Joiners, restorers and boatbuilders still bore and drive screws by hand where there is no power, or where a power tool is too fast. They need a hand brace: a cranked drill that one hand presses while the other swings the handle. Much of the work is beside walls and between frames, where the handle cannot make a full turn. The brace must then still drive on a to-and-fro swing, in either direction, and it must also lock solid for ordinary cranking. The user changes between these with one finger.

It has to hold the bits people already own, old square-taper shanks as well as plain round ones, without a loose key. It lives in a tool bag among chips, grit and damp. We expect to sell 5,000 a year.

| Need | Target or limit |
|---|---|
| Torque at the bit from a 100 N hand push | at least 9 N·m |
| Clear circle for a full turn | at most 270 mm |
| Swing that still advances the bit | 45° or less |
| Peak load without lasting bend | 25 N·m, with 400 N on the head |
| Round shanks | 3.2 to 12.7 mm |
| Square-taper shanks, 38 mm long | small end 4.8 to 6.4 mm, large end 7.9 to 11.1 mm |
| Bit tip off the axis | at most 0.5 mm |
| Force to change setting | at most 20 N |
| Length, opened for the largest shank | at most 400 mm |
| Mass | at most 1.6 kg |
| Head, across | 60 to 80 mm |
| Handle | 28 to 38 mm thick at its middle, at least 60 mm long |
| Factory cost | about €60 |

## Design

**1. How far out the hand goes**

For 9 N·m from 100 N the handle must be at least 90 mm off the axis. The 270 mm circle, less half of a 33.5 mm grip, allows 118 mm. I take 101.6 mm, an 8 in sweep. It gives 100 × 0.1016 = 10.2 N·m and sweeps 2 × (101.6 + 16.75) = 237 mm. At 25 N·m the hand pushes 25 / 0.1016 = 246 N.

**2. The crank is bent by the chest, not the hand**

Thrust enters and leaves on the axis but passes the grip 101.6 mm away, so the rod there carries 400 × 101.6 = 40,600 N·mm.

- 10 mm rod: 414 MPa from thrust alone, too near the 500 MPa or so of bright drawn C45.
- 16 mm rod: about 0.23 kg more over 0.34 m, which brings the brace to 1.50 kg and leaves only 0.1 kg below its mass limit.
- 12 mm rod: 240 MPa, or about 280 MPa by estimate with the hand's force added. I choose this.

All three bends have a 22 mm radius, so one tool makes them. With the chuck open and the head in place, the 400 mm limit leaves about 236 mm from the arm to the head's shoulder. I use 194 mm.

**3. A ratchet that chips cannot reach**

An open toothed wheel is simple, but it collects grit in a tool bag. I put the teeth on the spindle inside a greased housing, closed by a screwed collar and cap.

The number of grooves follows from the swing. Eight would catch every 45°, with nothing in hand. Twenty-four of the same depth would halve the ridges' root and make its bending stress four times as high. Twelve catch every 30°. Their ridges are 1.86 mm thick at the root and bear on 14.4 mm of pawl. Loaded at the tip, 25 N·m gives 25,000 / 6.98 = 3.6 kN, and 3,600 × 1.3 / (14.4 × 1.86² / 6) ≈ 560 MPa. This suits hardened 42CrMo4. The spindle's 11.2 mm waist sees 16 × 25,000 / (π × 11.2³) = 91 MPa.

Two like pawls lie end to end beside the spindle, facing opposite ways. Each stands as a strut between a groove and its pocket wall, so the spring carries no torque. The housing wall is estimated at up to 290 MPa. Brass would yield there, so the housing is 42CrMo4 too.

**4. Three settings under one finger**

A 6 mm plunger slides 3 mm each way through the root of the arm. A pin in it carries a leaf spring that presses both pawls in; in the middle the spindle is locked. Pushed to one end, the pin's 30° cone rocks one pawl out. The tooth is clear at 18° of the 24° available. A sprung 4 mm ball, housed in the end of the bow, drops into one of three grooves.

**5. One chuck for squares and rounds**

A three-jaw drill chuck holds rounds well but bears unevenly on a four-sided taper. Two jaws with 90° vees hold both. If they hinged at the heel, a 12.7 mm shank would tilt each by about 6° over its 56 mm and meet only an edge. So the heels slide on slopes at 50° to the axis, and the jaws close parallel. Two crossed fingers on each jaw keep the pair abreast within 0.3 mm, to centre the bit.

The slot's walls guide the jaws over 30 mm when they are wide open, and a bit tip 100 mm ahead of the noses is then 126 mm ahead of the slot. Play of 0.3 mm would let that tip stray 0.15 + 0.3 × 126 / 30 = 1.4 mm. So the jaws are ground to 10.95 mm for the 11 mm slot, which leaves 0.025 + 0.05 × 126 / 30 = 0.24 mm.

The shell pulls a 30° cone over the jaws on an M26 × 1.5 thread. At 10 N·m by hand and a friction of 0.15, the thread gives about 4.2 kN. A cone rubbing in the shell would halve that, so 31 balls run between them.

**6. A head that does not twist the palm**

A plain thrust face at 8.2 mm radius would drag 400 × 0.15 × 0.0082 = 0.5 N·m into the palm. Sixteen 3.175 mm balls between flat 1 mm races remove most of it, at 25 N each. A standard 51100 thrust bearing is 24 mm across and 9 mm thick, against 19.6 and 5.2 mm for this stack. A quill with a 10 mm bore takes side load, and a clip hidden in the pad keeps the head on.

**7. Wood on a plated, bent rod**

The frame is brazed and plated before any wood goes on, and a 71 mm grip cannot pass the bends. So the grip is two beech halves glued round the rod with 0.5 mm of play. The collars beside it are short enough to slide round the bends with a slightly large hole, and are then swaged down.

**Making it at 5,000 a year**

- Bow: bend, turn the journal, drill, braze, then nickel plate.
- Housing and jaws: investment-cast. Milling the arm or the vees from solid would cost more than the moulds at this volume. The housing is cast with at least 1 mm to take off at its bosses, nose and bores, and the jaws with 0.3 mm to grind off each side; the model below shows both finished. The jaws' mould opens square to the gripping face, so nothing is undercut: the vee and the spring's channel open at the face, the spring's eye at the back and the windows at both. The metal enters at the jaw's shoulder, its thickest part, which freezes last and feeds the thinner nose and heel.
- Pawls: metal-injection-moulded tool steel, 10,000 a year, with no undercut along the pull.
- Spindle: turned, hobbed, milled, induction-hardened and ground.
- Shell, base, cup and quill: turned steel. Collar and cap: turned brass. All have reliefs behind threads or chamfers at fits.
- Nose cone, washer and races: hardened and ground, with grinding stock.
- Grip collars, selector and its pin: turned steel; the selector is then case-hardened and ground.
- Flange, key and leaf: blanked from sheet or strip; the flange is then drawn and the leaf bent.
- Springs and snap ring: formed from spring wire.
- Grip and pad: turned beech, grain along the axis, black lacquer.
- Bought: 47 balls of one size, one 4 mm ball, a DIN 6799 clip and three wood screws.

**Putting it together**

1. Slide the collars onto the bow and swage them. Braze the bow into the arm in a jig that lines up journal and spindle bore. Plate, then glue on the grip.
2. Through the spindle bore put in the detent spring and ball. Slide in the selector, then seat the leaf and its pin in it.
3. Slide in the front pawl. Slip the front collar on the spindle, enter the spindle, fit the key and screw the collar over it.
4. Add the rear pawl, grease and cap.
5. Hook the jaws on their spring and lay them in the slot. Load the shell with washer, balls, cone and snap ring, lock in its base, and screw it on.
6. Stack cup, race, balls, race and quill with its flange. Add clip, pad and screws.

**Check against the brief**

| Target | Verdict |
|---|---|
| 9 N·m from 100 N | met, 10.2 N·m |
| 270 mm circle | met, 237 mm |
| 45° swing | met, a catch every 30° |
| 25 N·m and 400 N | to be tested; the stresses worked above leave margin in the crank, ratchet and housing, but those in the jaws, the spindle's slotted end and the braze must still be worked out |
| Round shanks | met: 12.7 mm needs the jaw faces 6.1 mm off the axis and they open to 6.2; 3.2 mm is gripped before they meet |
| Square tapers | met: 16.1 mm between the open vees for 15.7 mm across corners; shut, they narrow to a 2.8 mm square for the 4.8 mm end, and the fingers leave 41 mm of depth for 38 |
| Bit tip within 0.5 mm | missed until sample chucks show it: the jaws' play in the slot takes 0.24 mm by estimate, and the cast vees, cone and thread add to it |
| 20 N to change setting | to be tested, about 5 N expected |
| 400 mm long | met, 358 mm open, 349 mm closed |
| 1.6 kg | met, 1.27 kg |
| Head 60 to 80 mm | met, 72 mm |
| Handle | met, 33.5 mm thick for 28 to 38, and 71 mm long for at least 60 |
| €60 | not costed; castings, moulded pawls, loose balls and turned parts serve it, but all must be priced for 5,000 a year before release |

Trade-offs I accept:

- The parallel jaws take every shank, but a short tang pulled hard may slip several millimetres before the noses catch it.
- Nothing stops the shell from unscrewing right off.
- The grip shows two seams.
- The closed ratchet has no oil hole, so regreasing means taking off the cap.

A bit tip more than 0.5 mm off the axis I don't accept. The close slot leaves 0.26 mm for the errors of the cast vees, the cone and the thread, which I have not worked out. Before release, sample chucks must keep the bit tip within 0.5 mm with round and tapered shanks.

Also open:

- The chuck is for hand tightening. A wrench on the base's flats could bend the jaws, so the flats must give way to holes for a pin spanner.
- Grit can bind the jaws in their close slot. They lift out for cleaning once the shell is off. The sample chucks must also be worked with grit in them; if they bind, the slot's walls need grooves to take it up.
- Damp: the frame and shell are nickel-plated and the ratchet is greased, but the spindle, nose cone and jaws are only blackened. If they rust under oil in a damp trial, they need plating too.

design.py (build123d, millimetres) builds the pieces and their assembly, and ends with product, the parts list, where each made piece names the folder of its shop programs. Its other words: bodies: what moves as one, the first standing still; joins: how the copies of a body hold; joints: a tree, each at 0 in the pose drawn; after: joints that move first; holds_by: the pair that keeps a setting, or hand, or load; lifted: off the floor for this move; stops: copies that meet at the end of a range; followers: pushed along until they touch; springs: their two ends; order: each copy with the way it comes from, and how far; show: about six seconds of the product at work; stands: false if it is held, hung or bolted down; comes_out: pulls right out; along: threaded on before the wire is fixed; bends: pressed aside as the other moves; yearly: how many are made in a year; spec: the ratings, loads, sizes and flows of such a product.

FILE: design.py
"""Ratchet bit brace with an enclosed ratchet, a ball-bearing chuck and a ball-bearing head."""
from math import asin, cos, degrees, radians, sin, sqrt, tan

from build123d import *

# In the brace X runs along the spindle to the head and Y to the grip, from where arm and spindle meet.
PLAY, LOOSE, EDGE, CORNER = 0.05, 0.2, 0.3, 0.5  # running fit, off the shaft; free fit; broken edge; least radius
BALL_D, RACE_T = 3.175, 1  # 1/8 in balls, laid in grease; the head's flat races

# Bow and grip
ROD_D, THROW, BEND_R, LEG_X, LEG_LEAN = 12, 101.6, 22, 143, 5
GRIP_X, GRIP_L, GRIP_D, GRIP_END_D, GRIP_PLAY = 39, 71, 33.5, 25, 0.5
REBATE_Y, REBATE, SEAM_TURN = 9, 2, 70  # the grip is two halves, glued together round the plated bow
FERRULE_D, FERRULE_L, FERRULE_RIM_D, FERRULE_RIM_T = 19, 8, 22, 1

# Head
CUP_X, CUP_D, CUP_L, CUP_GAP = 194, 21.5, 10.3, 0.5
FLANGE_X, FLANGE_D, FLANGE_T = 221, 66, 1.5
PAD_D, PAD_RIM_R, PAD_DOME_R = 72, 12, 150
CUP_BORE, CUP_FLOOR, CUP_CHAMFER, HEAD_BALLS, HEAD_PCD = 19.9, 3, 0.5, 16, 16.4
JOURNAL_D, PILOT_D, FLARE_D, RACE_D, RACE_BORE, OIL_HOLE, OIL_X = 10, 12.8, 28, 19.6, 13.1, 2, 9
SPIGOT_D, SPIGOT_L, PAD_BORE_L, FLANGE_BORE = 20, 12.5, 19, 20.1
CLIP_D, CLIP_W, CLIP_LAND = 8, 1.05, 2.5  # groove for a DIN 6799 8 clip
SCREW_D, SCREW_L, SCREW_PCD, SCREW_HOLE, SCREW_PILOT = 3, 20, 39, 4.2, 2.1
SCREW_ANGLES = (0, 120, 240)
QUILL_X = CUP_X + CUP_FLOOR + 2 * RACE_T + BALL_D
PAD_X = FLANGE_X + FLANGE_T
CLIP_X = FLANGE_X + SPIGOT_L + LOOSE
BOW_END = CLIP_X + CLIP_W + CLIP_LAND

# Ratchet housing, front collar and rear cap
BARREL_D, BARREL_HALF, ARM_AF, ARM_L, ARM_BLEND = 29, 10.5, 20, 60, 5
BAND_D, CAP_BAND_L, CAP_L, CAP_DOME_R, CAP_CORNER = 29.5, 8.5, 15.5, 45, 4
COLLAR_BAND_L, COLLAR_L, COLLAR_CONE_D, COLLAR_TIP_D = 11.5, 22.5, 27.5, 23.5
BOSS_D, BOSS_PITCH, BOSS_L, RELIEF_W, LEAD_IN = 27, 1, 7.5, 1.5, 0.6  # M27x1 at both ends
NOSE_D, SOCKET_D, BOW_Y = 21, 12.1, 24  # the socket leaves a gap for the braze
KEY_X, KEY_T, KEY_Y = -24.5, 2, 4  # the collar covers the key for as long as it is on its thread
NOSE_X, BOSS_X, CAP_FLOOR = -BARREL_HALF - COLLAR_L, BARREL_HALF + BOSS_L, BOSS_L + LOOSE
KEY_GROOVE = KEY_X - LOOSE / 2, KEY_X + KEY_T + LOOSE / 2

# Ratchet: 12 clicks a turn; it is packed with grease
SELECTOR_D, SELECTOR_L, SELECTOR_Y = 6, 41, 20
SHIFT, NOTCH, NOTCH_ANGLE = 3, 0.7, 120  # selector's travel each way and its three grooves
SPINDLE_D, TEETH, TEETH_X, MODULE, PROFILE_SHIFT = 14, 12, 14.5, 1, 0.9
GAP_FLOOR, GAP_MIDDLE, GAP_TOP = 1.1, 1.6, 2.7
WAIST_D, WAIST_L = 11.2, 6  # the key's groove and the hob's run-out
SHANK_D, SHOULDER_R = NOSE_D - LOOSE, 0.5
PAWL_D, PAWL_L, PAWL_Y, PAWL_ROCK, PAWL_SPARE = 7, BOSS_X, 8.2, 24, 5  # its tooth is clear from 18 degrees on
TOOTH_TIP, FACE_ANGLE, BACK_ANGLE, BACK_L = Vector(-2.6, -2), -45, 35, 2.3  # from the engaged pawl's axis
GROOVE_FLOOR, GROOVE_WALL, FLARE_X, RAMP_FLOOR, RAMP_W = 1.6, -0.4, 7, 1.9, 1.9  # the pawl's back
PIN_D, PIN_L, CAM_Y, CAM_ANGLE, SQUARE, SQUARE_END = 3, 10.5, 10.4, 30, 4, 7.8  # the square is left as the bar comes
SLIT_L, STAKE_Y, STAKE_D, DIMPLE_D, DIMPLE_T = 4.5, 2.8, 1.2, 1.8, 0.7
LEAF_T, LEAF_Y, LEAF_W, LEAF_TIP_W, TAB_W = 0.25, -0.15, 1.25, 1, 3.6
LEAF_FLAT, LEAF_ARM, LEAF_BEND, LEAF_R = 4.5, 10.4, 7, 2
DETENT_D, DETENT_HOLE, DETENT_SPRING_D, DETENT_WIRE, DETENT_SPRING_L = 4, 4.1, 3.6, 0.5, 8
CLICK, CAM_SLOPE, GUIDE_W = 360 / TEETH, tan(radians(CAM_ANGLE)), SQUARE + LOOSE
CAM_D = 2 * CAM_SLOPE * (CAM_Y - PAWL_Y)  # the cone's apex lies on the pawls' axis
DETENT_Y = SELECTOR_Y + (SELECTOR_D - PLAY) / 2 - NOTCH + DETENT_D / 2 / sin(radians(NOTCH_ANGLE / 2))
DETENT_LIFT = SELECTOR_Y + (SELECTOR_D - PLAY + DETENT_D) / 2 - DETENT_Y
DETENT_SPRING_Y = DETENT_Y + sqrt(DETENT_D ** 2 - (DETENT_SPRING_D - 2 * DETENT_WIRE) ** 2) / 2
DETENT_SEAT_Y = DETENT_SPRING_Y + DETENT_SPRING_L

# Chuck: takes round shanks of 3.2 to 12.7 and standard square-taper bit shanks to 11.1 by 38 long
SHELL_X, SHELL_D, SHELL_L, SHELL_BAND_D, SHELL_BAND_L = -93, 39.5, 42, 38.5, 7
BASE_L, BASE_D, BASE_RIM_D, BASE_RIM_L, BASE_AF, BASE_COVE, BASE_TURN = 14.5, 34, 39, 2.5, 29, 2, 32
LIP_D, LIP_T, SHELL_BORE, WASHER_BORE, WASHER_T = 28.4, 3, 34.9, 28.6, 1.5
CHUCK_BALLS, TRACK_R, TRACK_DEPTH, TRACK_ANGLE = 31, 1.7, 0.45, 20  # cup and cone; the balls bear at this angle to the axis
PLUG_D, PLUG_PITCH, PLUG_L = 36, 1, 8  # M36x1 between shell and base
CHUCK_D, CHUCK_PITCH, CHUCK_X, CHUCK_L = 26, 1.5, -79.5, 32  # M26x1.5, with 6 to 15 turns engaged
CONE_D, CONE_PROUD, CONE_RIM_D, CONE_RIM_T = 28.2, 2, 34.6, 3
MOUTH_D, MOUTH_L, CONE_ANGLE, HEEL_ANGLE = 17.5, 2.5, 30, 40
RING_D, RING_WIRE, RING_ARC = 34.5, 1.5, 335
JAW_L, JAW_W, JAW_TIP, JAW_HEAD, JAW_TAIL, JAW_TAIL_L = 56, 10.95, 3.5, 10, 5.8, 25.5
JAW_SET, JAW_OPEN = 0.55, 6.2  # a jaw's face from the axis, as set and wide open
VEE, POCKET, POCKET_L, JAW_NOSE = 2.8, 5.4, 24, 6  # the squares that the shut jaws leave between them
FINGER_L, FINGER_W, FINGER_T, FINGER_Z, FINGER_PLAY = 7, 4.2, 2, 1.8, 0.3
SLOT_W, SLOT_R, ENTRY_D, ENTRY_L, WELL_D, WELL_L = 11, 3, 14.5, 14, 10, 13
WIRE_D, LOOP_R, LEG_L, HOOK_R, TOE_L = 1, 3.8, 40, 1.5, 3
HIP_L, HIP_R, LEG_TUCK = 12, 20, 3  # each leg runs in to a hip and flares from there
CHANNEL_L, CHANNEL_W, CHANNEL_H = 32, 1.4, 4.4  # the spring pushes where it opens heel and nose together
TAPER, HEEL_SLOPE = tan(radians(CONE_ANGLE)), tan(radians(HEEL_ANGLE))
BASE_X, CHUCK_END = SHELL_X + SHELL_L, CHUCK_X + CHUCK_L
TRACK_OFFSET = Vector(TRACK_R - BALL_D / 2, 0).rotate(Axis.Z, TRACK_ANGLE)  # between the middles of a ball and its track
CHUCK_PCD = CONE_D + 2 * (TRACK_R - TRACK_OFFSET.Y)
CUP_TRACK_D = CHUCK_PCD - 2 * TRACK_OFFSET.Y
CONE_X, TRACK_X = SHELL_X - CONE_PROUD, SHELL_X + LIP_T + WASHER_T - TRACK_DEPTH + TRACK_R - TRACK_OFFSET.X
CONE_RACE = TRACK_X + TRACK_R - TRACK_OFFSET.X - CONE_X
CONE_L = CONE_RACE + CONE_RIM_T
THROAT_D = MOUTH_D + 2 * TAPER * (CONE_L - MOUTH_L)
RING_X = CONE_X + CONE_L + LOOSE + RING_WIRE / 2
RING_GROOVE = [RING_X - SHELL_X + side * (RING_WIRE / 2 + PLAY) for side in (-1, 1)]
HEEL_X = CONE_X + MOUTH_L + (JAW_TIP + JAW_SET - MOUTH_D / 2) / TAPER + JAW_L
SEAT_X, LOOP_X = HEEL_X + JAW_SET * HEEL_SLOPE, HEEL_X - CHANNEL_L + LEG_L
HIP, KNEE = Vector(-HIP_L, LOOP_R).rotate(Axis.Z, LEG_TUCK), Vector(-LEG_L, JAW_SET + CHANNEL_H - WIRE_D / 2)

UP = (Align.CENTER, Align.CENTER, Align.MIN)
CUT = Mode.SUBTRACT


def rod(d, start, end, end_d=None, y=0, mode=Mode.ADD):
    """A round or a taper along X."""
    with Locations(Location((start, y, 0), (0, 90, 0))):
        if end_d is None:
            Cylinder(d / 2, end - start, align=UP, mode=mode)
        else:
            Cone(d / 2, end_d / 2, end - start, align=UP, mode=mode)


def bore(d, start, end, end_d=None, y=0):
    rod(d, start, end, end_d, y, CUT)


def rims(part, *places):
    """The round edges at these (x, diameter)."""
    return [e for e in part.edges().filter_by(GeomType.CIRCLE) for x, d in places
            if (e.arc_center - Vector(x, 0, 0)).length < 0.001 and abs(2 * e.radius - d) < 0.001]


def relief(d, pitch):
    """Diameter of the groove behind an outside thread."""
    return d - 1.4 * pitch


def make_bow():
    leg_end = LEG_X + THROW * tan(radians(LEG_LEAN))
    with BuildPart() as bow:
        with BuildLine():
            FilletPolyline((0, BOW_Y), (0, THROW), (LEG_X, THROW), (leg_end, 0), (CUP_X, 0), radius=BEND_R)
        with BuildSketch(Plane.ZX.offset(BOW_Y)):
            Circle(ROD_D / 2)
        sweep()
        with Locations(Plane.ZX.offset(BOW_Y)):  # the detent's hole
            Cylinder(DETENT_HOLE / 2, DETENT_SEAT_Y - BOW_Y, align=UP, mode=CUT)
        rod(JOURNAL_D - PLAY, CUP_X, CLIP_X)
        rod(CLIP_D, CLIP_X, CLIP_X + CLIP_W)
        rod(JOURNAL_D - PLAY, CLIP_X + CLIP_W, BOW_END)
        chamfer(rims(bow, (BOW_END, JOURNAL_D - PLAY)), EDGE)
        chamfer(bow.faces().sort_by(Axis.Y).filter_by(Axis.Y)[0].outer_wire().edges(), EDGE)
    return bow.part


def grip_barrel():
    with BuildPart() as barrel:
        with BuildSketch() as section:
            with BuildLine():
                back = ThreePointArc((0, GRIP_END_D / 2), (GRIP_L / 2, GRIP_D / 2), (GRIP_L, GRIP_END_D / 2))
                Polyline(back @ 0, (0, 0), (GRIP_L, 0), back @ 1)
            make_face()
            fillet(section.vertices().group_by(Axis.Y)[-1], 1)
        revolve(axis=Axis.X)
        bore(ROD_D + GRIP_PLAY, 0, GRIP_L)
    return barrel.part


def make_grip():
    """Half of the barrel, with a lip along one edge and a rebate along the other."""
    with BuildPart() as grip:
        add(grip_barrel())
        with BuildSketch(Plane.YZ):
            Polygon((GRIP_D, -REBATE), (REBATE_Y, -REBATE), (REBATE_Y, 0), (-REBATE_Y, 0), (-REBATE_Y, REBATE),
                    (-GRIP_D, REBATE), (0, -GRIP_D), align=None)
        extrude(amount=GRIP_L, mode=CUT)
    return grip.part


def grip_collar_body(hole):
    """Swaging closes its hole on the rod; the area of each section stays."""
    d, rim_d = (sqrt(size ** 2 + hole ** 2 - ROD_D ** 2) for size in (FERRULE_D, FERRULE_RIM_D))
    with BuildPart() as collar:
        rod(rim_d, 0, FERRULE_RIM_T)
        rod(d, FERRULE_RIM_T, FERRULE_L)
        bore(hole, 0, FERRULE_L)
        fillet(rims(collar, (FERRULE_L, d)), 1.5)
    return collar.part


def make_grip_collar():
    return grip_collar_body(ROD_D)


def make_bearing_cup():
    with BuildPart() as cup:
        rod(CUP_D, 0, CUP_L)
        bore(JOURNAL_D, 0, CUP_FLOOR)
        bore(CUP_BORE, CUP_FLOOR, CUP_L)
        fillet(rims(cup, (0, CUP_D)), 1)
        chamfer(rims(cup, (0, JOURNAL_D)), CUP_CHAMFER)  # clears the radius at the bow's shoulder
    return cup.part


def make_race():
    with BuildPart() as race:
        Cylinder(RACE_D / 2, RACE_T, align=UP)
        Hole(RACE_BORE / 2)
    return race.part


def make_quill():
    shoulder, seat = CUP_X + CUP_L + CUP_GAP - QUILL_X, FLANGE_X - QUILL_X
    with BuildPart() as quill:
        rod(PILOT_D, -RACE_T - BALL_D, 0)  # keeps the balls on their track
        rod(RACE_D, 0, shoulder)
        rod(CUP_D, shoulder, seat - 1)
        rod(FLARE_D, seat - 1, seat)
        rod(SPIGOT_D, seat, seat + SPIGOT_L)
        bore(JOURNAL_D, -RACE_T - BALL_D, seat + SPIGOT_L)
        fillet(rims(quill, (seat - 1, CUP_D)), 3)
        chamfer(rims(quill, (shoulder, CUP_D)), EDGE)
        chamfer(rims(quill, (seat + SPIGOT_L, SPIGOT_D)), 1)
        chamfer(rims(quill, (-RACE_T - BALL_D, JOURNAL_D)), LEAD_IN)  # leads the journal and its clip groove in
        with Locations((OIL_X, 0, -CUP_D)):
            Cylinder(OIL_HOLE / 2, CUP_D, align=UP, mode=CUT)
    return quill.part


def make_flange():
    """A saucer that clads the pad's underside."""
    with BuildPart() as flange:
        Cylinder(PAD_D / 2 + FLANGE_T, 2 * PAD_RIM_R, align=UP)
        fillet(flange.edges().sort_by(Axis.Z)[0], PAD_RIM_R + FLANGE_T)
        offset(amount=-FLANGE_T, openings=flange.faces().sort_by(Axis.Z)[-1])
        Cylinder(FLANGE_D / 2, PAD_RIM_R, align=UP, mode=Mode.INTERSECT)
        Hole(FLANGE_BORE / 2)
        with Locations(Plane.YX), PolarLocations(SCREW_PCD / 2, len(SCREW_ANGLES)):
            CounterSinkHole(SCREW_HOLE / 2, SCREW_D, counter_sink_angle=90)
    return flange.part


def make_pad():
    flat = PAD_D / 2 - PAD_RIM_R
    crown = degrees(asin(flat / (PAD_DOME_R - PAD_RIM_R)))
    with BuildPart() as pad:
        with BuildSketch():
            with BuildLine():
                rim = JernArc((0, flat), (0, 1), PAD_RIM_R, crown - 180)
                dome = JernArc(rim @ 1, rim % 1, PAD_DOME_R, -crown)
                Polyline(dome @ 1, (0, 0), rim @ 0)
            make_face()
        revolve(axis=Axis.X)
        bore(SPIGOT_D + LOOSE, 0, PAD_BORE_L)
        with BuildSketch(Plane.YZ), PolarLocations(SCREW_PCD / 2, len(SCREW_ANGLES)):
            Circle(SCREW_PILOT / 2)
        extrude(amount=SCREW_L, mode=CUT)
    return pad.part


def housing_casting(start, end):
    """The barrel with its eight-sided arm, before any machining."""
    with BuildPart() as casting:
        with BuildSketch(Plane.ZX):
            RegularPolygon(ARM_AF / 2, 8, major_radius=False, rotation=22.5)
        extrude(amount=ARM_L)
        with Locations(Plane.ZX):  # the arm's end is bevelled all round
            Cone(ARM_AF / 2 - 2 + ARM_L, ARM_AF / 2 - 2, ARM_L, align=UP, mode=Mode.INTERSECT)
        rod(BARREL_D, start, end)
        fillet(casting.faces().sort_by(SortBy.AREA)[-1].inner_wires()[0].edges(), ARM_BLEND)
    return casting.part


def arm_hollow(socket_d):
    """The bow's socket, and under it the cored slot that guides and stops the spring pin"""
    with BuildPart() as hollow:
        with BuildSketch(Plane.ZX):
            RectangleRounded(GUIDE_W, 2 * SHIFT + SQUARE, CORNER)
        extrude(amount=BOW_Y)
        with Locations(Plane.ZX.offset(BOW_Y)):
            Cylinder(socket_d / 2, ARM_L, align=UP)
    return hollow.part


def make_housing():
    neck = BARREL_HALF + RELIEF_W
    with BuildPart() as housing:
        add(housing_casting(NOSE_X, BOSS_X))
        Box(2 * BARREL_HALF, 3 * ARM_L, 2 * BARREL_D, mode=Mode.INTERSECT)
        rod(relief(BOSS_D, BOSS_PITCH), -neck, neck)
        rod(BOSS_D, neck, BOSS_X)
        rod(BOSS_D, -BOSS_X, -neck)
        rod(NOSE_D, NOSE_X, -BOSS_X)
        bore(SPINDLE_D, NOSE_X, BOSS_X)
        chamfer(rims(housing, (BOSS_X, BOSS_D), (-BOSS_X, BOSS_D), (NOSE_X, NOSE_D), (NOSE_X, SPINDLE_D)), LEAD_IN)
        bore(PAWL_D, NOSE_X, BOSS_X, y=PAWL_Y)  # each pawl slides in from its own end
        bore(SELECTOR_D, -BARREL_HALF, BARREL_HALF, y=SELECTOR_Y)
        add(arm_hollow(SOCKET_D), mode=CUT)
        with Locations((KEY_X + KEY_T / 2, -KEY_Y - NOSE_D / 2)):
            Box(KEY_T + LOOSE, NOSE_D, NOSE_D, mode=CUT)
    return housing.part


def make_front_collar():
    with BuildPart() as collar:
        rod(BAND_D, 0, COLLAR_BAND_L)  # knurled
        rod(COLLAR_CONE_D, COLLAR_BAND_L, COLLAR_L, COLLAR_TIP_D)
        chamfer(rims(collar, (0, BAND_D), (COLLAR_BAND_L, BAND_D), (COLLAR_L, COLLAR_TIP_D)), 0.5)
        bore(BOSS_D, 0, CAP_FLOOR)
        bore(BOSS_D + LOOSE, CAP_FLOOR - RELIEF_W, CAP_FLOOR)
        bore(NOSE_D + LOOSE, CAP_FLOOR, COLLAR_L)
    return collar.part


def make_rear_cap():
    dome_r = BAND_D / 2 - EDGE
    with BuildPart() as cap:
        with BuildSketch() as section:
            with BuildLine():
                dome = JernArc((CAP_L, 0), (0, 1), CAP_DOME_R, degrees(asin(dome_r / CAP_DOME_R)))
                Polyline(dome @ 1, (0, dome_r), (0, 0), dome @ 0)
            make_face()
            fillet(section.vertices().sort_by_distance(dome @ 1)[0], CAP_CORNER)
        revolve(axis=Axis.X)
        rod(BAND_D, 0, CAP_BAND_L)  # knurled
        chamfer(rims(cap, (0, BAND_D)), 0.5)
        bore(BOSS_D, 0, CAP_FLOOR)
        bore(BOSS_D + LOOSE, CAP_FLOOR - RELIEF_W, CAP_FLOOR)
    return cap.part


def jaw_slot(width):
    """The spindle's slot, with its origin on the floor; from there a slope rises to each side for a jaw's heel."""
    with BuildPart() as slot:
        with BuildSketch(Plane.YZ), Locations((SLOT_R - JAW_L, 0)):
            RectangleRounded(2 * JAW_L, width, SLOT_R)
        extrude(amount=2 * JAW_L, dir=Vector(0, 1).rotate(Axis.Z, HEEL_ANGLE))
        split(bisect_by=Plane.ZX)
        mirror(about=Plane.ZX)
    return slot.part


def make_spindle():
    d, top, floor = SPINDLE_D - PLAY, SPINDLE_D / 2, MODULE * (TEETH / 2 + PROFILE_SHIFT - 1.25)
    with BuildSketch() as gap:
        with BuildLine():
            flank = ThreePointArc((floor, GAP_FLOOR / 2), ((floor + top) / 2, GAP_MIDDLE / 2), (top, GAP_TOP / 2))
            Polyline(flank @ 0, (floor, 0), (top, 0), flank @ 1)
        make_face()
        mirror(about=Plane.XZ)
        fillet(gap.vertices().group_by(Axis.X)[0], EDGE)
    with BuildPart() as spindle:
        rod(CHUCK_D, CHUCK_X, CHUCK_END)
        rod(SHANK_D, CHUCK_END, NOSE_X)
        rod(WAIST_D, NOSE_X, -TEETH_X)
        rod(d, NOSE_X, KEY_GROOVE[0])
        rod(d, KEY_GROOVE[1], -TEETH_X - WAIST_L)  # plain shoulder for the key
        rod(d, -TEETH_X, TEETH_X)
        chamfer(rims(spindle, (CHUCK_X, CHUCK_D), (CHUCK_END, CHUCK_D)), 1)
        fillet(rims(spindle, (CHUCK_END, SHANK_D)), 1)
        fillet(rims(spindle, (NOSE_X, d)), SHOULDER_R)
        chamfer(rims(spindle, (TEETH_X, d)), EDGE)
        with BuildSketch(Plane.YZ), PolarLocations(0, TEETH, CLICK / 2):
            add(gap.sketch)
        extrude(amount=TEETH_X, both=True, mode=CUT)
        with Locations((SEAT_X, 0)):
            add(jaw_slot(SLOT_W), mode=CUT)
        bore(ENTRY_D, CHUCK_X, CHUCK_X + ENTRY_L)  # lets the largest shanks in between the slot's walls
        bore(WELL_D, CHUCK_X, SEAT_X + WELL_L)  # room for the jaw spring's loop
    return spindle.part


def make_retaining_key():
    with BuildPart() as key:
        with BuildSketch() as outline:
            Circle(SHANK_D / 2)
            Circle(WAIST_D / 2 + LOOSE, mode=CUT)
            split(bisect_by=Plane.XZ.offset(KEY_Y))
            fillet(outline.vertices(), 1)
        extrude(amount=KEY_T)
    return key.part

def make_pawl():
    """A rocker with a wedge of a tooth, drawn idle. The leaf bears on one wall of its square groove and rocks the
    tooth into the spindle; the spring pin runs up the ramp to the other wall and rocks it out."""
    r, ramp_x = PAWL_D / 2 - PLAY, SHIFT - LOOSE / 2
    face_end = TOOTH_TIP + Vector(2 * PAWL_D, 0).rotate(Axis.Z, FACE_ANGLE)
    root = TOOTH_TIP + Vector(BACK_L, 0).rotate(Axis.Z, BACK_ANGLE)
    with BuildPart() as pawl:
        with BuildSketch(Plane.YZ.rotated((PAWL_ROCK, 0, 0))) as section:
            Polygon(TOOTH_TIP, face_end, (face_end.X, PAWL_D), (root.X, PAWL_D), root, align=None)
            fillet(section.vertices().sort_by_distance(root)[0], 1)
            fillet(section.vertices().sort_by_distance(TOOTH_TIP)[0], 0.25)
            Circle(r, mode=Mode.INTERSECT)
            with Locations(Vector(-PAWL_Y, 0).rotate(Axis.Z, -PAWL_ROCK - PAWL_SPARE)):
                Circle(SPINDLE_D / 2 + PLAY, mode=CUT)  # round groove, clears the spindle
        extrude(amount=PAWL_L)
        with BuildSketch(Plane.YZ), Locations((GROOVE_FLOOR, GROOVE_WALL)):
            RectangleRounded(r, r * sin(radians(CAM_ANGLE)) - GROOVE_WALL, CORNER, align=Align.MIN)
        extrude(amount=PAWL_L, mode=CUT)
        with BuildSketch(Plane.XZ.rotated((CAM_ANGLE, 0, 0)).offset(-RAMP_FLOOR)):  # ramp
            Polygon((0, 0), (ramp_x, 0), (0, RAMP_W), align=None)
        extrude(amount=-r, mode=CUT)
        with BuildSketch(Plane.XZ.offset(-GROOVE_FLOOR)):  # clears the spring pin, and leads the leaf in
            Polygon((0, -r), (ramp_x, -r), (FLARE_X, 0), (0, 0), align=None)
        extrude(amount=-r, mode=CUT)
    return pawl.part


def leaf_blank():
    """Two tapered arms, and a tab with a hole for the stake."""
    tip, top = LEAF_FLAT + LEAF_ARM, SLIT_L - LEAF_Y
    with BuildSketch() as blank:
        with Locations((0, LEAF_Y)):
            Polygon((0, 0), (tip, 0), (tip, LEAF_TIP_W), (TAB_W / 2, LEAF_W), (TAB_W / 2, top), (0, top), align=None)
        mirror(about=Plane.YZ)
        fillet(blank.vertices(), EDGE)
        with Locations((0, STAKE_Y)):
            Circle(STAKE_D / 2, mode=CUT)
    return blank.sketch


def make_leaf_spring():
    """It stands on edge, with one arm bent to each side."""
    knee = Vector(LEAF_FLAT, 0)
    tip = knee + Vector(LEAF_ARM, 0).rotate(Axis.Z, -LEAF_BEND)
    with BuildPart() as leaf:
        with BuildSketch(Plane.XZ):
            with BuildLine():
                path = FilletPolyline(-tip, -knee, knee, tip, radius=LEAF_R + LEAF_T / 2)
            trace(path.edges(), LEAF_T)
        extrude(amount=PIN_L, both=True)
        extrude(leaf_blank(), PAWL_D, both=True, mode=Mode.INTERSECT)
    return leaf.part


def spring_pin_body():
    """Its cone is the pawls' cam; its square sits in a slot of the selector, so that the leaf can't swivel."""
    with BuildPart() as body:
        with BuildSketch(Plane.YZ):
            RectangleRounded(SQUARE, SQUARE, CORNER)
        extrude(amount=SQUARE_END)
        rod(CAM_D, 0, PIN_L, CAM_D + 2 * CAM_SLOPE * PIN_L, mode=Mode.INTERSECT)
        rod(PIN_D - PLAY, SQUARE_END, PIN_L)
        chamfer(rims(body, (PIN_L, PIN_D - PLAY)), LEAD_IN)
    return body.part


def make_spring_pin():
    with BuildPart() as pin:
        add(spring_pin_body())
        with BuildSketch():  # the slit, staked shut through the leaf's hole
            Rectangle(2 * SLIT_L, 2 * SQUARE)
            with Locations((STAKE_Y, 0)):
                Circle(STAKE_D / 2, mode=CUT)
        extrude(amount=LEAF_T / 2, both=True, mode=CUT)
        with Locations(*[(STAKE_Y, 0, side * SQUARE / 2) for side in (1, -1)]):
            Cylinder(DIMPLE_D / 2, 2 * DIMPLE_T, mode=CUT)
    return pin.part


def make_selector():
    d, half, flank = SELECTOR_D - PLAY, SELECTOR_L / 2, tan(radians(NOTCH_ANGLE / 2))
    with BuildPart() as selector:
        rod(d, -half, half)
        fillet(rims(selector, (-half, d), (half, d)), 1.2)
        with BuildSketch(), Locations(*[(x, d / 2 - NOTCH) for x in (-SHIFT, 0, SHIFT)]):
            Polygon((0, 0), (flank, 1), (-flank, 1), align=None)
        extrude(amount=d, both=True, mode=CUT)
        with Locations(Plane.XZ.offset(SELECTOR_Y - CAM_Y - SQUARE_END)):
            Box(SQUARE + PLAY, d, d, align=UP, mode=CUT)
        with Locations(Plane.XZ.offset(SELECTOR_Y - CAM_Y - PIN_L)):
            Cylinder(PIN_D / 2, d, align=UP, mode=CUT)
    return selector.part


def make_detent_ball():
    with BuildPart() as ball:
        Sphere(DETENT_D / 2)
    return ball.part


def make_detent_spring():
    with BuildPart() as spring:
        Cylinder(DETENT_SPRING_D / 2, DETENT_SPRING_L, align=UP)
        Hole(DETENT_SPRING_D / 2 - DETENT_WIRE)
    return spring.part


def make_shell():
    with BuildPart() as shell:
        rod(SHELL_BAND_D, 0, SHELL_BAND_L)
        rod(SHELL_D, SHELL_BAND_L, SHELL_L)  # knurled
        fillet(rims(shell, (0, SHELL_BAND_D)), 1)
        chamfer(rims(shell, (SHELL_L, SHELL_D)), EDGE)
        bore(LIP_D, 0, LIP_T)
        bore(SHELL_BORE, LIP_T, SHELL_L)
        bore(RING_D + RING_WIRE, *RING_GROOVE)
        bore(PLUG_D, SHELL_L - PLUG_L, SHELL_L)
        bore(PLUG_D + LOOSE, SHELL_L - PLUG_L - 2, SHELL_L - PLUG_L)  # relief behind the thread
    return shell.part


def make_shell_base():
    with BuildPart() as base:
        rod(PLUG_D, -PLUG_L, -RELIEF_W)
        rod(relief(PLUG_D, PLUG_PITCH), -RELIEF_W, 0)
        rod(BASE_RIM_D, 0, BASE_RIM_L)
        rod(BASE_D, BASE_RIM_L, BASE_L)
        fillet(rims(base, (BASE_RIM_L, BASE_D)), BASE_COVE)
        chamfer(rims(base, (-PLUG_L, PLUG_D), (BASE_L, BASE_D)), 0.8)
        chamfer(rims(base, (0, BASE_RIM_D)), EDGE)
        bore(CHUCK_D, -PLUG_L, BASE_L)
        with BuildSketch(Plane.XZ), Locations(*[(BASE_RIM_L + BASE_L, side * (BASE_AF + BASE_L) / 2) for side in (1, -1)]):
            RectangleRounded(2 * BASE_L, BASE_L, BASE_COVE)  # wrench flats
        extrude(amount=SHELL_D, both=True, mode=CUT)
    return base.part


def make_nose_cone():
    with BuildPart() as cone:
        rod(CONE_D, 0, CONE_RACE)
        rod(CONE_RIM_D, CONE_RACE, CONE_L)
        chamfer(rims(cone, (0, CONE_D)), CONE_PROUD)
        fillet(rims(cone, (CONE_RACE, CONE_D)), TRACK_R)
        bore(MOUTH_D, 0, MOUTH_L)
        bore(MOUTH_D, MOUTH_L, CONE_L, THROAT_D)
        chamfer(rims(cone, (0, MOUTH_D)), 0.5)
    return cone.part


def make_thrust_washer():
    with BuildPart() as washer:
        with BuildSketch(Plane.XZ):
            with Locations((WASHER_BORE / 2, 0)):
                Rectangle((CONE_RIM_D - WASHER_BORE) / 2, WASHER_T, align=Align.MIN)
            with Locations((0, WASHER_T - TRACK_DEPTH + TRACK_R)):
                SlotCenterToCenter(CUP_TRACK_D, 2 * TRACK_R, mode=CUT)
        revolve()
    return washer.part


def make_snap_ring():
    with BuildPart() as ring:
        with BuildSketch(Plane.XZ), Locations((RING_D / 2, 0)):
            Circle(RING_WIRE / 2)
        revolve(revolution_arc=RING_ARC)
    return ring.part


def jaw_vee():
    """Both jaws' vees together. They take a square shank by its corners, in a pocket that has its taper;
    the noses close behind its shoulder, so that it can't be drawn out."""
    lip = JAW_NOSE - JAW_L
    with BuildPart() as vee:
        for x, side in (lip, POCKET), (lip + POCKET_L, VEE), (-2 * FINGER_W - FINGER_PLAY, VEE):
            with BuildSketch(Plane.YZ.offset(x)):
                RectangleRounded(side, side, EDGE, rotation=45)
        loft(ruled=True)
        with BuildSketch(Plane.YZ.offset(lip)):
            RectangleRounded(VEE, VEE, EDGE, rotation=45)
        extrude(amount=-JAW_NOSE)
    return vee.part


def make_jaw():
    """Its origin is at the heel and its gripping face on y = 0. Two fingers at the heel cross those of the other jaw:
    they keep the pair abreast, so that it centres the bit, and the bit's end stops on them."""
    brow, rise = (JAW_HEAD - JAW_TIP) / TAPER - JAW_L, JAW_HEAD - JAW_TAIL + 1
    fingers = (-FINGER_W / 2, -FINGER_Z), (-1.5 * FINGER_W - FINGER_PLAY, FINGER_Z)
    eye, ledge = -CHANNEL_L - 2 * HOOK_R, CHANNEL_H + 2 * HOOK_R - WIRE_D - LOOSE
    with BuildPart() as jaw:
        rod(2 * JAW_TIP, -JAW_L, brow, 2 * JAW_HEAD)
        rod(2 * JAW_HEAD, brow, 0)
        split(bisect_by=Plane.ZX)
        with BuildSketch(), Locations((0, JAW_TAIL)):  # wide open, the tail clears the base's thread
            Polygon((0, 0), (0, rise), (-JAW_TAIL_L - 3 * rise, rise), (-JAW_TAIL_L, 0), align=None)
        revolve(axis=Axis((0, -JAW_OPEN, 0), (1, 0, 0)), mode=CUT)
        add(jaw_vee(), mode=CUT)
        with BuildSketch(Plane.XZ), Locations(*fingers):
            Rectangle(FINGER_W, FINGER_T)
        extrude(amount=FINGER_L)
        with BuildSketch(Plane.XZ), Locations(*[(x, -z) for x, z in fingers]):  # windows for the other jaw's fingers
            RectangleRounded(FINGER_W + 2 * FINGER_PLAY, FINGER_T + 2 * FINGER_PLAY, CORNER)
        extrude(amount=-JAW_HEAD, mode=CUT)
        with BuildSketch():  # channel for the spring's leg, and an eye for its hook
            Polygon((0, 0), (0, CHANNEL_H), (-CHANNEL_L, CHANNEL_H), (-CHANNEL_L, JAW_HEAD), (eye - TOE_L - 1, JAW_HEAD),
                    (eye - TOE_L - 1, ledge), (eye, ledge), (eye, 0), align=None)
        extrude(amount=CHANNEL_W / 2, both=True, mode=CUT)
        add(jaw_slot(JAW_W), mode=Mode.INTERSECT)  # its sides, and a heel that lies flat on its slope
    return jaw.part


def jaw_spring_path():
    """A hairpin with a hook at each tip: jaws and spring lift out of the spindle as one. Its legs flare, so that
    they bear on the jaws with their knees, and stay clear of the heels and of the spindle's well."""
    with BuildLine() as path:
        loop = CenterArc((0, 0), LOOP_R, -90 - LEG_TUCK, 180 + 2 * LEG_TUCK)
        leg = FilletPolyline(loop @ 1, HIP, KNEE, radius=HIP_R)
        knee = JernArc(leg @ 1, leg % 1, HOOK_R, -90)
        ankle = JernArc(knee @ 1, knee % 1, HOOK_R, 90)
        toe = PolarLine(ankle @ 1, TOE_L, direction=ankle % 1)
        mirror([*leg.edges(), knee, ankle, toe], Plane.XZ)
    return path.wire()


def make_jaw_spring():
    path = jaw_spring_path()
    with BuildPart() as spring:
        with BuildSketch(Plane(path @ 0, z_dir=path % 0)):
            Circle(WIRE_D / 2)
        sweep(path=path)
    return spring.part


def make_ball():
    with BuildPart() as ball:
        Sphere(BALL_D / 2)
    return ball.part


def make_clip():
    with BuildPart() as clip:
        with BuildSketch():
            Circle(CLIP_D)
            Circle(CLIP_D / 2, mode=CUT)
            Rectangle(CLIP_D, 0.85 * CLIP_D, align=(Align.MIN, Align.CENTER), mode=CUT)
        extrude(amount=1)
    return clip.part


def make_pad_screw():
    r = SCREW_D / 2
    with BuildPart() as screw:
        with BuildSketch(Plane.XZ):
            Polygon((0, 0), (0, -SCREW_L), (r, 1.2 * SCREW_D - SCREW_L), (r, -r), (SCREW_D, 0), align=None)
        revolve()
    return screw.part


REST_X = SHELL_X + SHELL_BAND_L
SLOPE = (PAD_D - SHELL_D) / 2 / (PAD_X + PAD_RIM_R - REST_X)
AXIS_Z = SHELL_D / 2 - SLOPE * REST_X
SAG = (AXIS_Z + SLOPE * (GRIP_X + GRIP_L / 2) - GRIP_D / 2 - LOOSE) / THROW
POSE = Pos(0, 0, AXIS_Z) * Rot(Y=-degrees(asin(SLOPE))) * Rot(X=-degrees(asin(SAG)))
X, Y, Z = Plane(POSE).x_dir, Plane(POSE).y_dir, Plane(POSE).z_dir
ALONG, REVERSED = Rot(Y=90), Rot(Y=180)


def place(x=0, y=0, z=0, turn=0):
    return POSE * Rot(X=turn) * Pos(x, y, z)


def at(x=0, y=0, z=0):
    return place(x, y, z).position


if __name__ == "__main__":
    grip, grip_collar, pawl, jaw = make_grip(), make_grip_collar(), make_pawl(), make_jaw()
    ball, race, screw = make_ball(), make_race(), make_pad_screw()
    assembly = Compound(children=[
        place() * make_bow(),  # Bow-1
        *[place(GRIP_X, THROW) * Rot(X=SEAM_TURN + a) * grip for a in (0, 180)],  # Grip
        place(GRIP_X - GRIP_PLAY / 2, THROW) * REVERSED * grip_collar,  # Grip collar-1
        place(GRIP_X + GRIP_L + GRIP_PLAY / 2, THROW) * grip_collar,  # Grip collar-2
        place(CUP_X) * make_bearing_cup(),  # Bearing cup-1
        place(CUP_X + CUP_FLOOR) * ALONG * race,  # Race-1
        place(QUILL_X - RACE_T) * ALONG * race,  # Race-2
        *[place(QUILL_X - RACE_T - BALL_D / 2, HEAD_PCD / 2, turn=360 * k / HEAD_BALLS) * ball for k in range(HEAD_BALLS)],  # Head ball
        place(QUILL_X) * make_quill(),  # Quill-1
        place(FLANGE_X) * ALONG * make_flange(),  # Flange-1
        place(CLIP_X) * ALONG * make_clip(),  # Clip-1
        place(PAD_X) * make_pad(),  # Pad-1
        *[place(FLANGE_X, SCREW_PCD / 2, turn=a) * Rot(Y=-90) * screw for a in SCREW_ANGLES],  # Pad screw
        place() * make_housing(),  # Housing-1
        place(-BARREL_HALF) * REVERSED * make_front_collar(),  # Front collar-1
        place(BARREL_HALF) * make_rear_cap(),  # Rear cap-1
        place() * make_spindle(),  # Spindle-1
        place(KEY_X) * ALONG * make_retaining_key(),  # Retaining key-1
        place(-LOOSE / 2, PAWL_Y) * REVERSED * Rot(X=-PAWL_ROCK) * pawl,  # Pawl-1
        place(LOOSE / 2, PAWL_Y) * Rot(X=-PAWL_ROCK) * pawl,  # Pawl-2
        place(0, CAM_Y) * make_leaf_spring(),  # Leaf spring-1
        place(0, CAM_Y) * Rot(Z=90) * make_spring_pin(),  # Spring pin-1
        place(0, SELECTOR_Y) * make_selector(),  # Selector-1
        place(0, DETENT_Y) * make_detent_ball(),  # Detent ball-1
        place(0, DETENT_SPRING_Y) * Rot(X=-90) * make_detent_spring(),  # Detent spring-1
        place(SHELL_X) * make_shell(),  # Shell-1
        place(BASE_X, turn=BASE_TURN) * make_shell_base(),  # Shell base-1
        place(CONE_X) * make_nose_cone(),  # Nose cone-1
        place(SHELL_X + LIP_T) * ALONG * make_thrust_washer(),  # Thrust washer-1
        *[place(TRACK_X, CHUCK_PCD / 2, turn=360 * k / CHUCK_BALLS) * ball for k in range(CHUCK_BALLS)],  # Chuck ball
        place(RING_X) * ALONG * make_snap_ring(),  # Snap ring-1
        *[place(HEEL_X, JAW_SET, turn=a) * jaw for a in (0, 180)],  # Jaw
        place(LOOP_X) * make_jaw_spring(),  # Jaw spring-1
    ])


def made(name, material, finish, **more):
    return {name: {"folder": name.lower().replace(" ", "_"), "material": material, "finish": finish, **more}}


def thread(male, d, pitch, start, end):
    return {"male": male, "d": d, "pitch": pitch, "from": [start, 0, 0], "to": [end, 0, 0]}


def copies(name, count):
    return [f"{name}-{k + 1}" for k in range(count)]


def put(what, way, travel, **more):
    return {"put": [what], "from": way, "travel": travel, **more}


FREE_CUTTING, ALLOY = "free-cutting steel 11SMnPb30", "alloy steel 42CrMo4"
JAW_TURN = 360 * (HEEL_SLOPE + 1 / TAPER) / CHUCK_PITCH  # degrees of the shell for 1 mm of a jaw
CHUCK_OPEN, CHUCK_SHUT = 360 * (CHUCK_X - BASE_X - BASE_L) / CHUCK_PITCH, round(JAW_SET * JAW_TURN)
JAW_RANGE = [(face - JAW_SET) / cos(radians(HEEL_ANGLE)) for face in (0, JAW_OPEN)]
JAW_WAYS = [(side * Y - HEEL_SLOPE * X).normalized() for side in (1, -1)]
SPRING_TIP = jaw_spring_path().vertices().sort_by(Axis.X)[0]
GRIP_WAY, COLLAR_BACK = Plane(place(turn=SEAM_TURN)).z_dir, {"Front collar-1": -14 * X}

product = {
    "name": "Ratchet bit brace, 8 in sweep",
    "yearly": 5000,
    "pieces": {
        **made("Bow", "steel C45", "nickel"),  # bright drawn rod
        **made("Grip", "beech", "black paint"),
        **made("Grip collar", "mild steel S235", "nickel", set=True),
        **made("Bearing cup", FREE_CUTTING, "nickel"),
        **made("Race", "tool steel O1", "steel"),
        **made("Quill", "mild steel S235", "nickel"),
        **made("Flange", "steel DC01", "nickel"),
        **made("Pad", "beech", "black paint"),
        **made("Housing", ALLOY, "nickel", threads=[  # brass would yield over the pawls
            thread(True, BOSS_D, BOSS_PITCH, side * (BARREL_HALF + RELIEF_W), side * BOSS_X) for side in (1, -1)]),
        **made("Front collar", "brass C360", "nickel", threads=[thread(False, BOSS_D, BOSS_PITCH, 0, BOSS_L)]),
        **made("Rear cap", "brass C360", "nickel", threads=[thread(False, BOSS_D, BOSS_PITCH, 0, BOSS_L)]),
        **made("Spindle", ALLOY, "blackened steel", threads=[thread(True, CHUCK_D, CHUCK_PITCH, CHUCK_X, CHUCK_END)]),
        **made("Retaining key", "steel C45", "steel"),
        **made("Pawl", "tool steel O1", "steel"),
        **made("Leaf spring", "spring steel", "steel", flexible=True),  # bronze of this force would be near its limit
        **made("Spring pin", "cold-heading steel C10C", "steel", set=True),
        **made("Selector", FREE_CUTTING, "nickel"),
        **made("Detent spring", "spring steel", "steel"),
        **made("Shell", FREE_CUTTING, "nickel", threads=[thread(False, PLUG_D, PLUG_PITCH, SHELL_L - PLUG_L, SHELL_L)]),
        **made("Shell base", FREE_CUTTING, "nickel", threads=[
            thread(True, PLUG_D, PLUG_PITCH, -PLUG_L, -RELIEF_W), thread(False, CHUCK_D, CHUCK_PITCH, -PLUG_L, BASE_L)]),
        **made("Nose cone", "bearing steel 100Cr6", "blackened steel"),
        **made("Thrust washer", "tool steel O1", "steel"),
        **made("Snap ring", "spring steel", "steel", flexible=True),
        **made("Jaw", ALLOY, "blackened steel"),
        **made("Jaw spring", "spring steel", "steel", flexible=True),
        "Head ball": {"bought": f"BALL {BALL_D}"},
        "Chuck ball": {"bought": f"BALL {BALL_D}"},
        "Detent ball": {"bought": f"BALL {DETENT_D}"},
        "Clip": {"bought": f"DIN6799 {CLIP_D}"},
        "Pad screw": {"bought": f"WOOD {SCREW_D}x{SCREW_L}"},
    },
    "bodies": {  # the balls roll loose, and each spring flexes between two bodies
        "head": ["Pad-1", "Quill-1", "Flange-1", "Race-2", *copies("Pad screw", len(SCREW_ANGLES))],
        "frame": ["Bow-1", "Grip collar-1", "Grip collar-2", "Bearing cup-1", "Race-1", "Clip-1", "Housing-1",
                  "Front collar-1", "Rear cap-1", "Retaining key-1", "Detent spring-1", *copies("Head ball", HEAD_BALLS)],
        "grip": ["Grip-1", "Grip-2"],
        "selector": ["Selector-1", "Spring pin-1", "Leaf spring-1"],
        "detent": ["Detent ball-1"],
        "front pawl": ["Pawl-1"],
        "rear pawl": ["Pawl-2"],
        "spindle": ["Spindle-1", "Jaw spring-1"],
        "shell": ["Shell-1", "Shell base-1", "Thrust washer-1", "Snap ring-1", *copies("Chuck ball", CHUCK_BALLS)],
        "cone": ["Nose cone-1"],
        "jaw 1": ["Jaw-1"],
        "jaw 2": ["Jaw-2"],
    },

    "joins": [
        ["Bow-1", "Housing-1", "solder"],  # brazed in a jig that holds the journal in line with the spindle's bore
        ["Flange-1", "Quill-1", "solder"],  # brazed
        ["Grip collar-1", "Bow-1", "crimp"], ["Grip collar-2", "Bow-1", "crimp"], ["Grip-1", "Grip-2", "glue"],
        ["Shell base-1", "Shell-1", "glue"],  # screwed tight with thread locker
        ["Spring pin-1", "Leaf spring-1", "stake"], ["Snap ring-1", "Shell-1", "snap"],
    ],
    "joints": [
        {"name": "crank", "type": "hinge", "on": "head", "moves": "frame", "at": at(FLANGE_X), "axis": -X, "holds_by": "hand", "lifted": True},
        {"name": "grip", "type": "hinge", "on": "frame", "moves": "grip", "at": at(GRIP_X + GRIP_L / 2, THROW), "axis": X},
        {"name": "selector", "type": "slide", "on": "frame", "moves": "selector", "at": at(0, SELECTOR_Y), "axis": X,
         "range": [-SHIFT, SHIFT], "holds_by": ["Detent ball-1", "Selector-1"]},  # forward, locked, reverse
        {"name": "detent", "type": "slide", "on": "frame", "moves": "detent", "at": at(0, DETENT_Y), "axis": Y, "range": [0, DETENT_LIFT]},
        {"name": "front pawl", "type": "hinge", "on": "frame", "moves": "front pawl", "at": at(-PAWL_L / 2, PAWL_Y), "axis": -X, "range": [0, PAWL_ROCK]},
        {"name": "rear pawl", "type": "hinge", "on": "frame", "moves": "rear pawl", "at": at(PAWL_L / 2, PAWL_Y), "axis": X, "range": [0, PAWL_ROCK]},
        {"name": "ratchet", "type": "hinge", "on": "frame", "moves": "spindle", "at": at(), "axis": -X, "after": {"selector": -SHIFT},
         "holds_by": ["Pawl-2", "Spindle-1"]},  # forward; in reverse Pawl-1 holds it and it runs the other way
        {"name": "chuck", "type": "screw", "on": "spindle", "moves": "shell", "at": at(BASE_X), "axis": X, "pitch": CHUCK_PITCH,
         "range": [CHUCK_OPEN, CHUCK_SHUT], "comes_out": True},
        {"name": "cone", "type": "hinge", "on": "shell", "moves": "cone", "at": at(SHELL_X), "axis": -X},
        # The jaws also tilt, by up to a degree, to suit the taper of a shank
        {"name": "jaw 1", "type": "slide", "on": "spindle", "moves": "jaw 1", "at": at(HEEL_X, SLOT_R), "axis": JAW_WAYS[0], "range": JAW_RANGE},
        {"name": "jaw 2", "type": "slide", "on": "spindle", "moves": "jaw 2", "at": at(HEEL_X, -SLOT_R), "axis": JAW_WAYS[1], "range": JAW_RANGE},
    ],
    "stops": [{"joint": "selector", "at": end, "between": ["Spring pin-1", "Housing-1"]} for end in (-SHIFT, SHIFT)],
    "followers": [
        {"joint": "detent", "between": ["Detent ball-1", "Selector-1"], "toward": -1},
        {"joint": "front pawl", "between": ["Pawl-1", "Spindle-1", "Spring pin-1"], "toward": -1},
        {"joint": "rear pawl", "between": ["Pawl-2", "Spindle-1", "Spring pin-1"], "toward": -1},
        {"joint": "jaw 1", "between": ["Jaw-1", "Nose cone-1", "Shell base-1"], "toward": 1},
        {"joint": "jaw 2", "between": ["Jaw-2", "Nose cone-1", "Shell base-1"], "toward": 1},
    ],
    "bends": [["Leaf spring-1", "Pawl-1"], ["Leaf spring-1", "Pawl-2"]],
    "springs": [
        {"copy": "Detent spring-1", "from": ["detent", at(0, DETENT_SPRING_Y)], "to": ["frame", at(0, DETENT_SEAT_Y)]},
        {"copy": "Jaw spring-1", "from": ["jaw 1", at(LOOP_X + SPRING_TIP.X, abs(SPRING_TIP.Y))],
         "to": ["jaw 2", at(LOOP_X + SPRING_TIP.X, -abs(SPRING_TIP.Y))]},
    ],
    "order": [
        {"put": ["Spindle-1"]},
        put("Front collar-1", X, 55),
        # The key goes in once the spindle is in the housing, and the collar is then screwed over it
        put("Retaining key-1", -Y, 15, aside=COLLAR_BACK),
        {"group": "leaf", "steps": [{"put": ["Leaf spring-1"]}, put("Spring pin-1", Y, 6)]},
        {"group": "frame", "steps": [
            {"put": ["Bow-1"]},
            {"put": copies("Grip collar", 2), "along": "Bow-1"},  # they pass the bends until swaged
            put("Housing-1", -Y, 40),  # the frame is brazed and plated before wood or spring goes on
            put("Grip-1", GRIP_WAY, 20), put("Grip-2", -GRIP_WAY, 20),
            {"put": ["Detent spring-1"], "path": [-30 * Y, 25 * X]},
            {"put": ["Detent ball-1"], "path": [-DETENT_Y * Y, 25 * X]},
            put("Selector-1", X, 35, aside={"Detent ball-1": NOTCH * Y}),
            {"put": ["@leaf"], "path": [-15 * Y, 40 * X]},
            put("Pawl-1", -X, 35)]},
        put("@frame", X, 55, aside={**COLLAR_BACK, "Retaining key-1": -8 * Y}),
        put("Pawl-2", X, 20),
        put("Rear cap-1", X, 12),
        # Each jaw is swung onto its hook
        {"group": "jaws", "steps": [{"put": ["Jaw spring-1"]}, put("Jaw-1", Y, 20), put("Jaw-2", -Y, 20)]},
        put("@jaws", -X, 55),
        {"group": "shell", "steps": [
            {"put": ["Shell-1"]}, put("Thrust washer-1", X, 42), *[put(ball, X, 42) for ball in copies("Chuck ball", CHUCK_BALLS)],
            put("Nose cone-1", X, 46), put("Snap ring-1", X, 35), put("Shell base-1", X, 10)]},
        put("@shell", -X, 70),
        put("Bearing cup-1", X, 45),
        put("Race-1", X, 45),
        *[put(ball, X, 45) for ball in copies("Head ball", HEAD_BALLS)],
        put("Race-2", X, 45),
        {"group": "quill", "steps": [{"put": ["Quill-1"]}, put("Flange-1", X, 15)]},
        put("@quill", X, 45),
        put("Clip-1", Z, 15),
        put("Pad-1", X, 20),
        *[put(screw, -X, 22) for screw in copies("Pad screw", len(SCREW_ANGLES))],
    ],
    "show": [
        {"move": {"chuck": -2160, "cone": -2160}, "seconds": 1},
        {"move": {"chuck": 0, "cone": 0}, "seconds": 1},
        {"move": {"selector": -SHIFT}, "seconds": 0.4},
        {"move": {"crank": 720, "grip": 720}, "seconds": 2.4, "steady": True},
        {"move": {"crank": 720 - 3 * CLICK, "grip": 720 - 3 * CLICK, "ratchet": 3 * CLICK}, "seconds": 0.7},
        {"move": {"crank": 720, "grip": 720}, "seconds": 0.7},
    ],
    "stands": False,
    "spec": {
        "size": [348, None, None], "grams": 1360,
        "work": [{"drive": "chuck", "by": "hand", "out": "jaw 1", "travel": 8},
                 {"drive": "selector", "by": "finger", "out": "front pawl", "travel": 22}],
        "loads": [{"joint": "ratchet", "newton_metres": 25}, {"on": "Spindle-1", "newtons": 400, "way": X, "at": at(SEAT_X)}],
    },
}
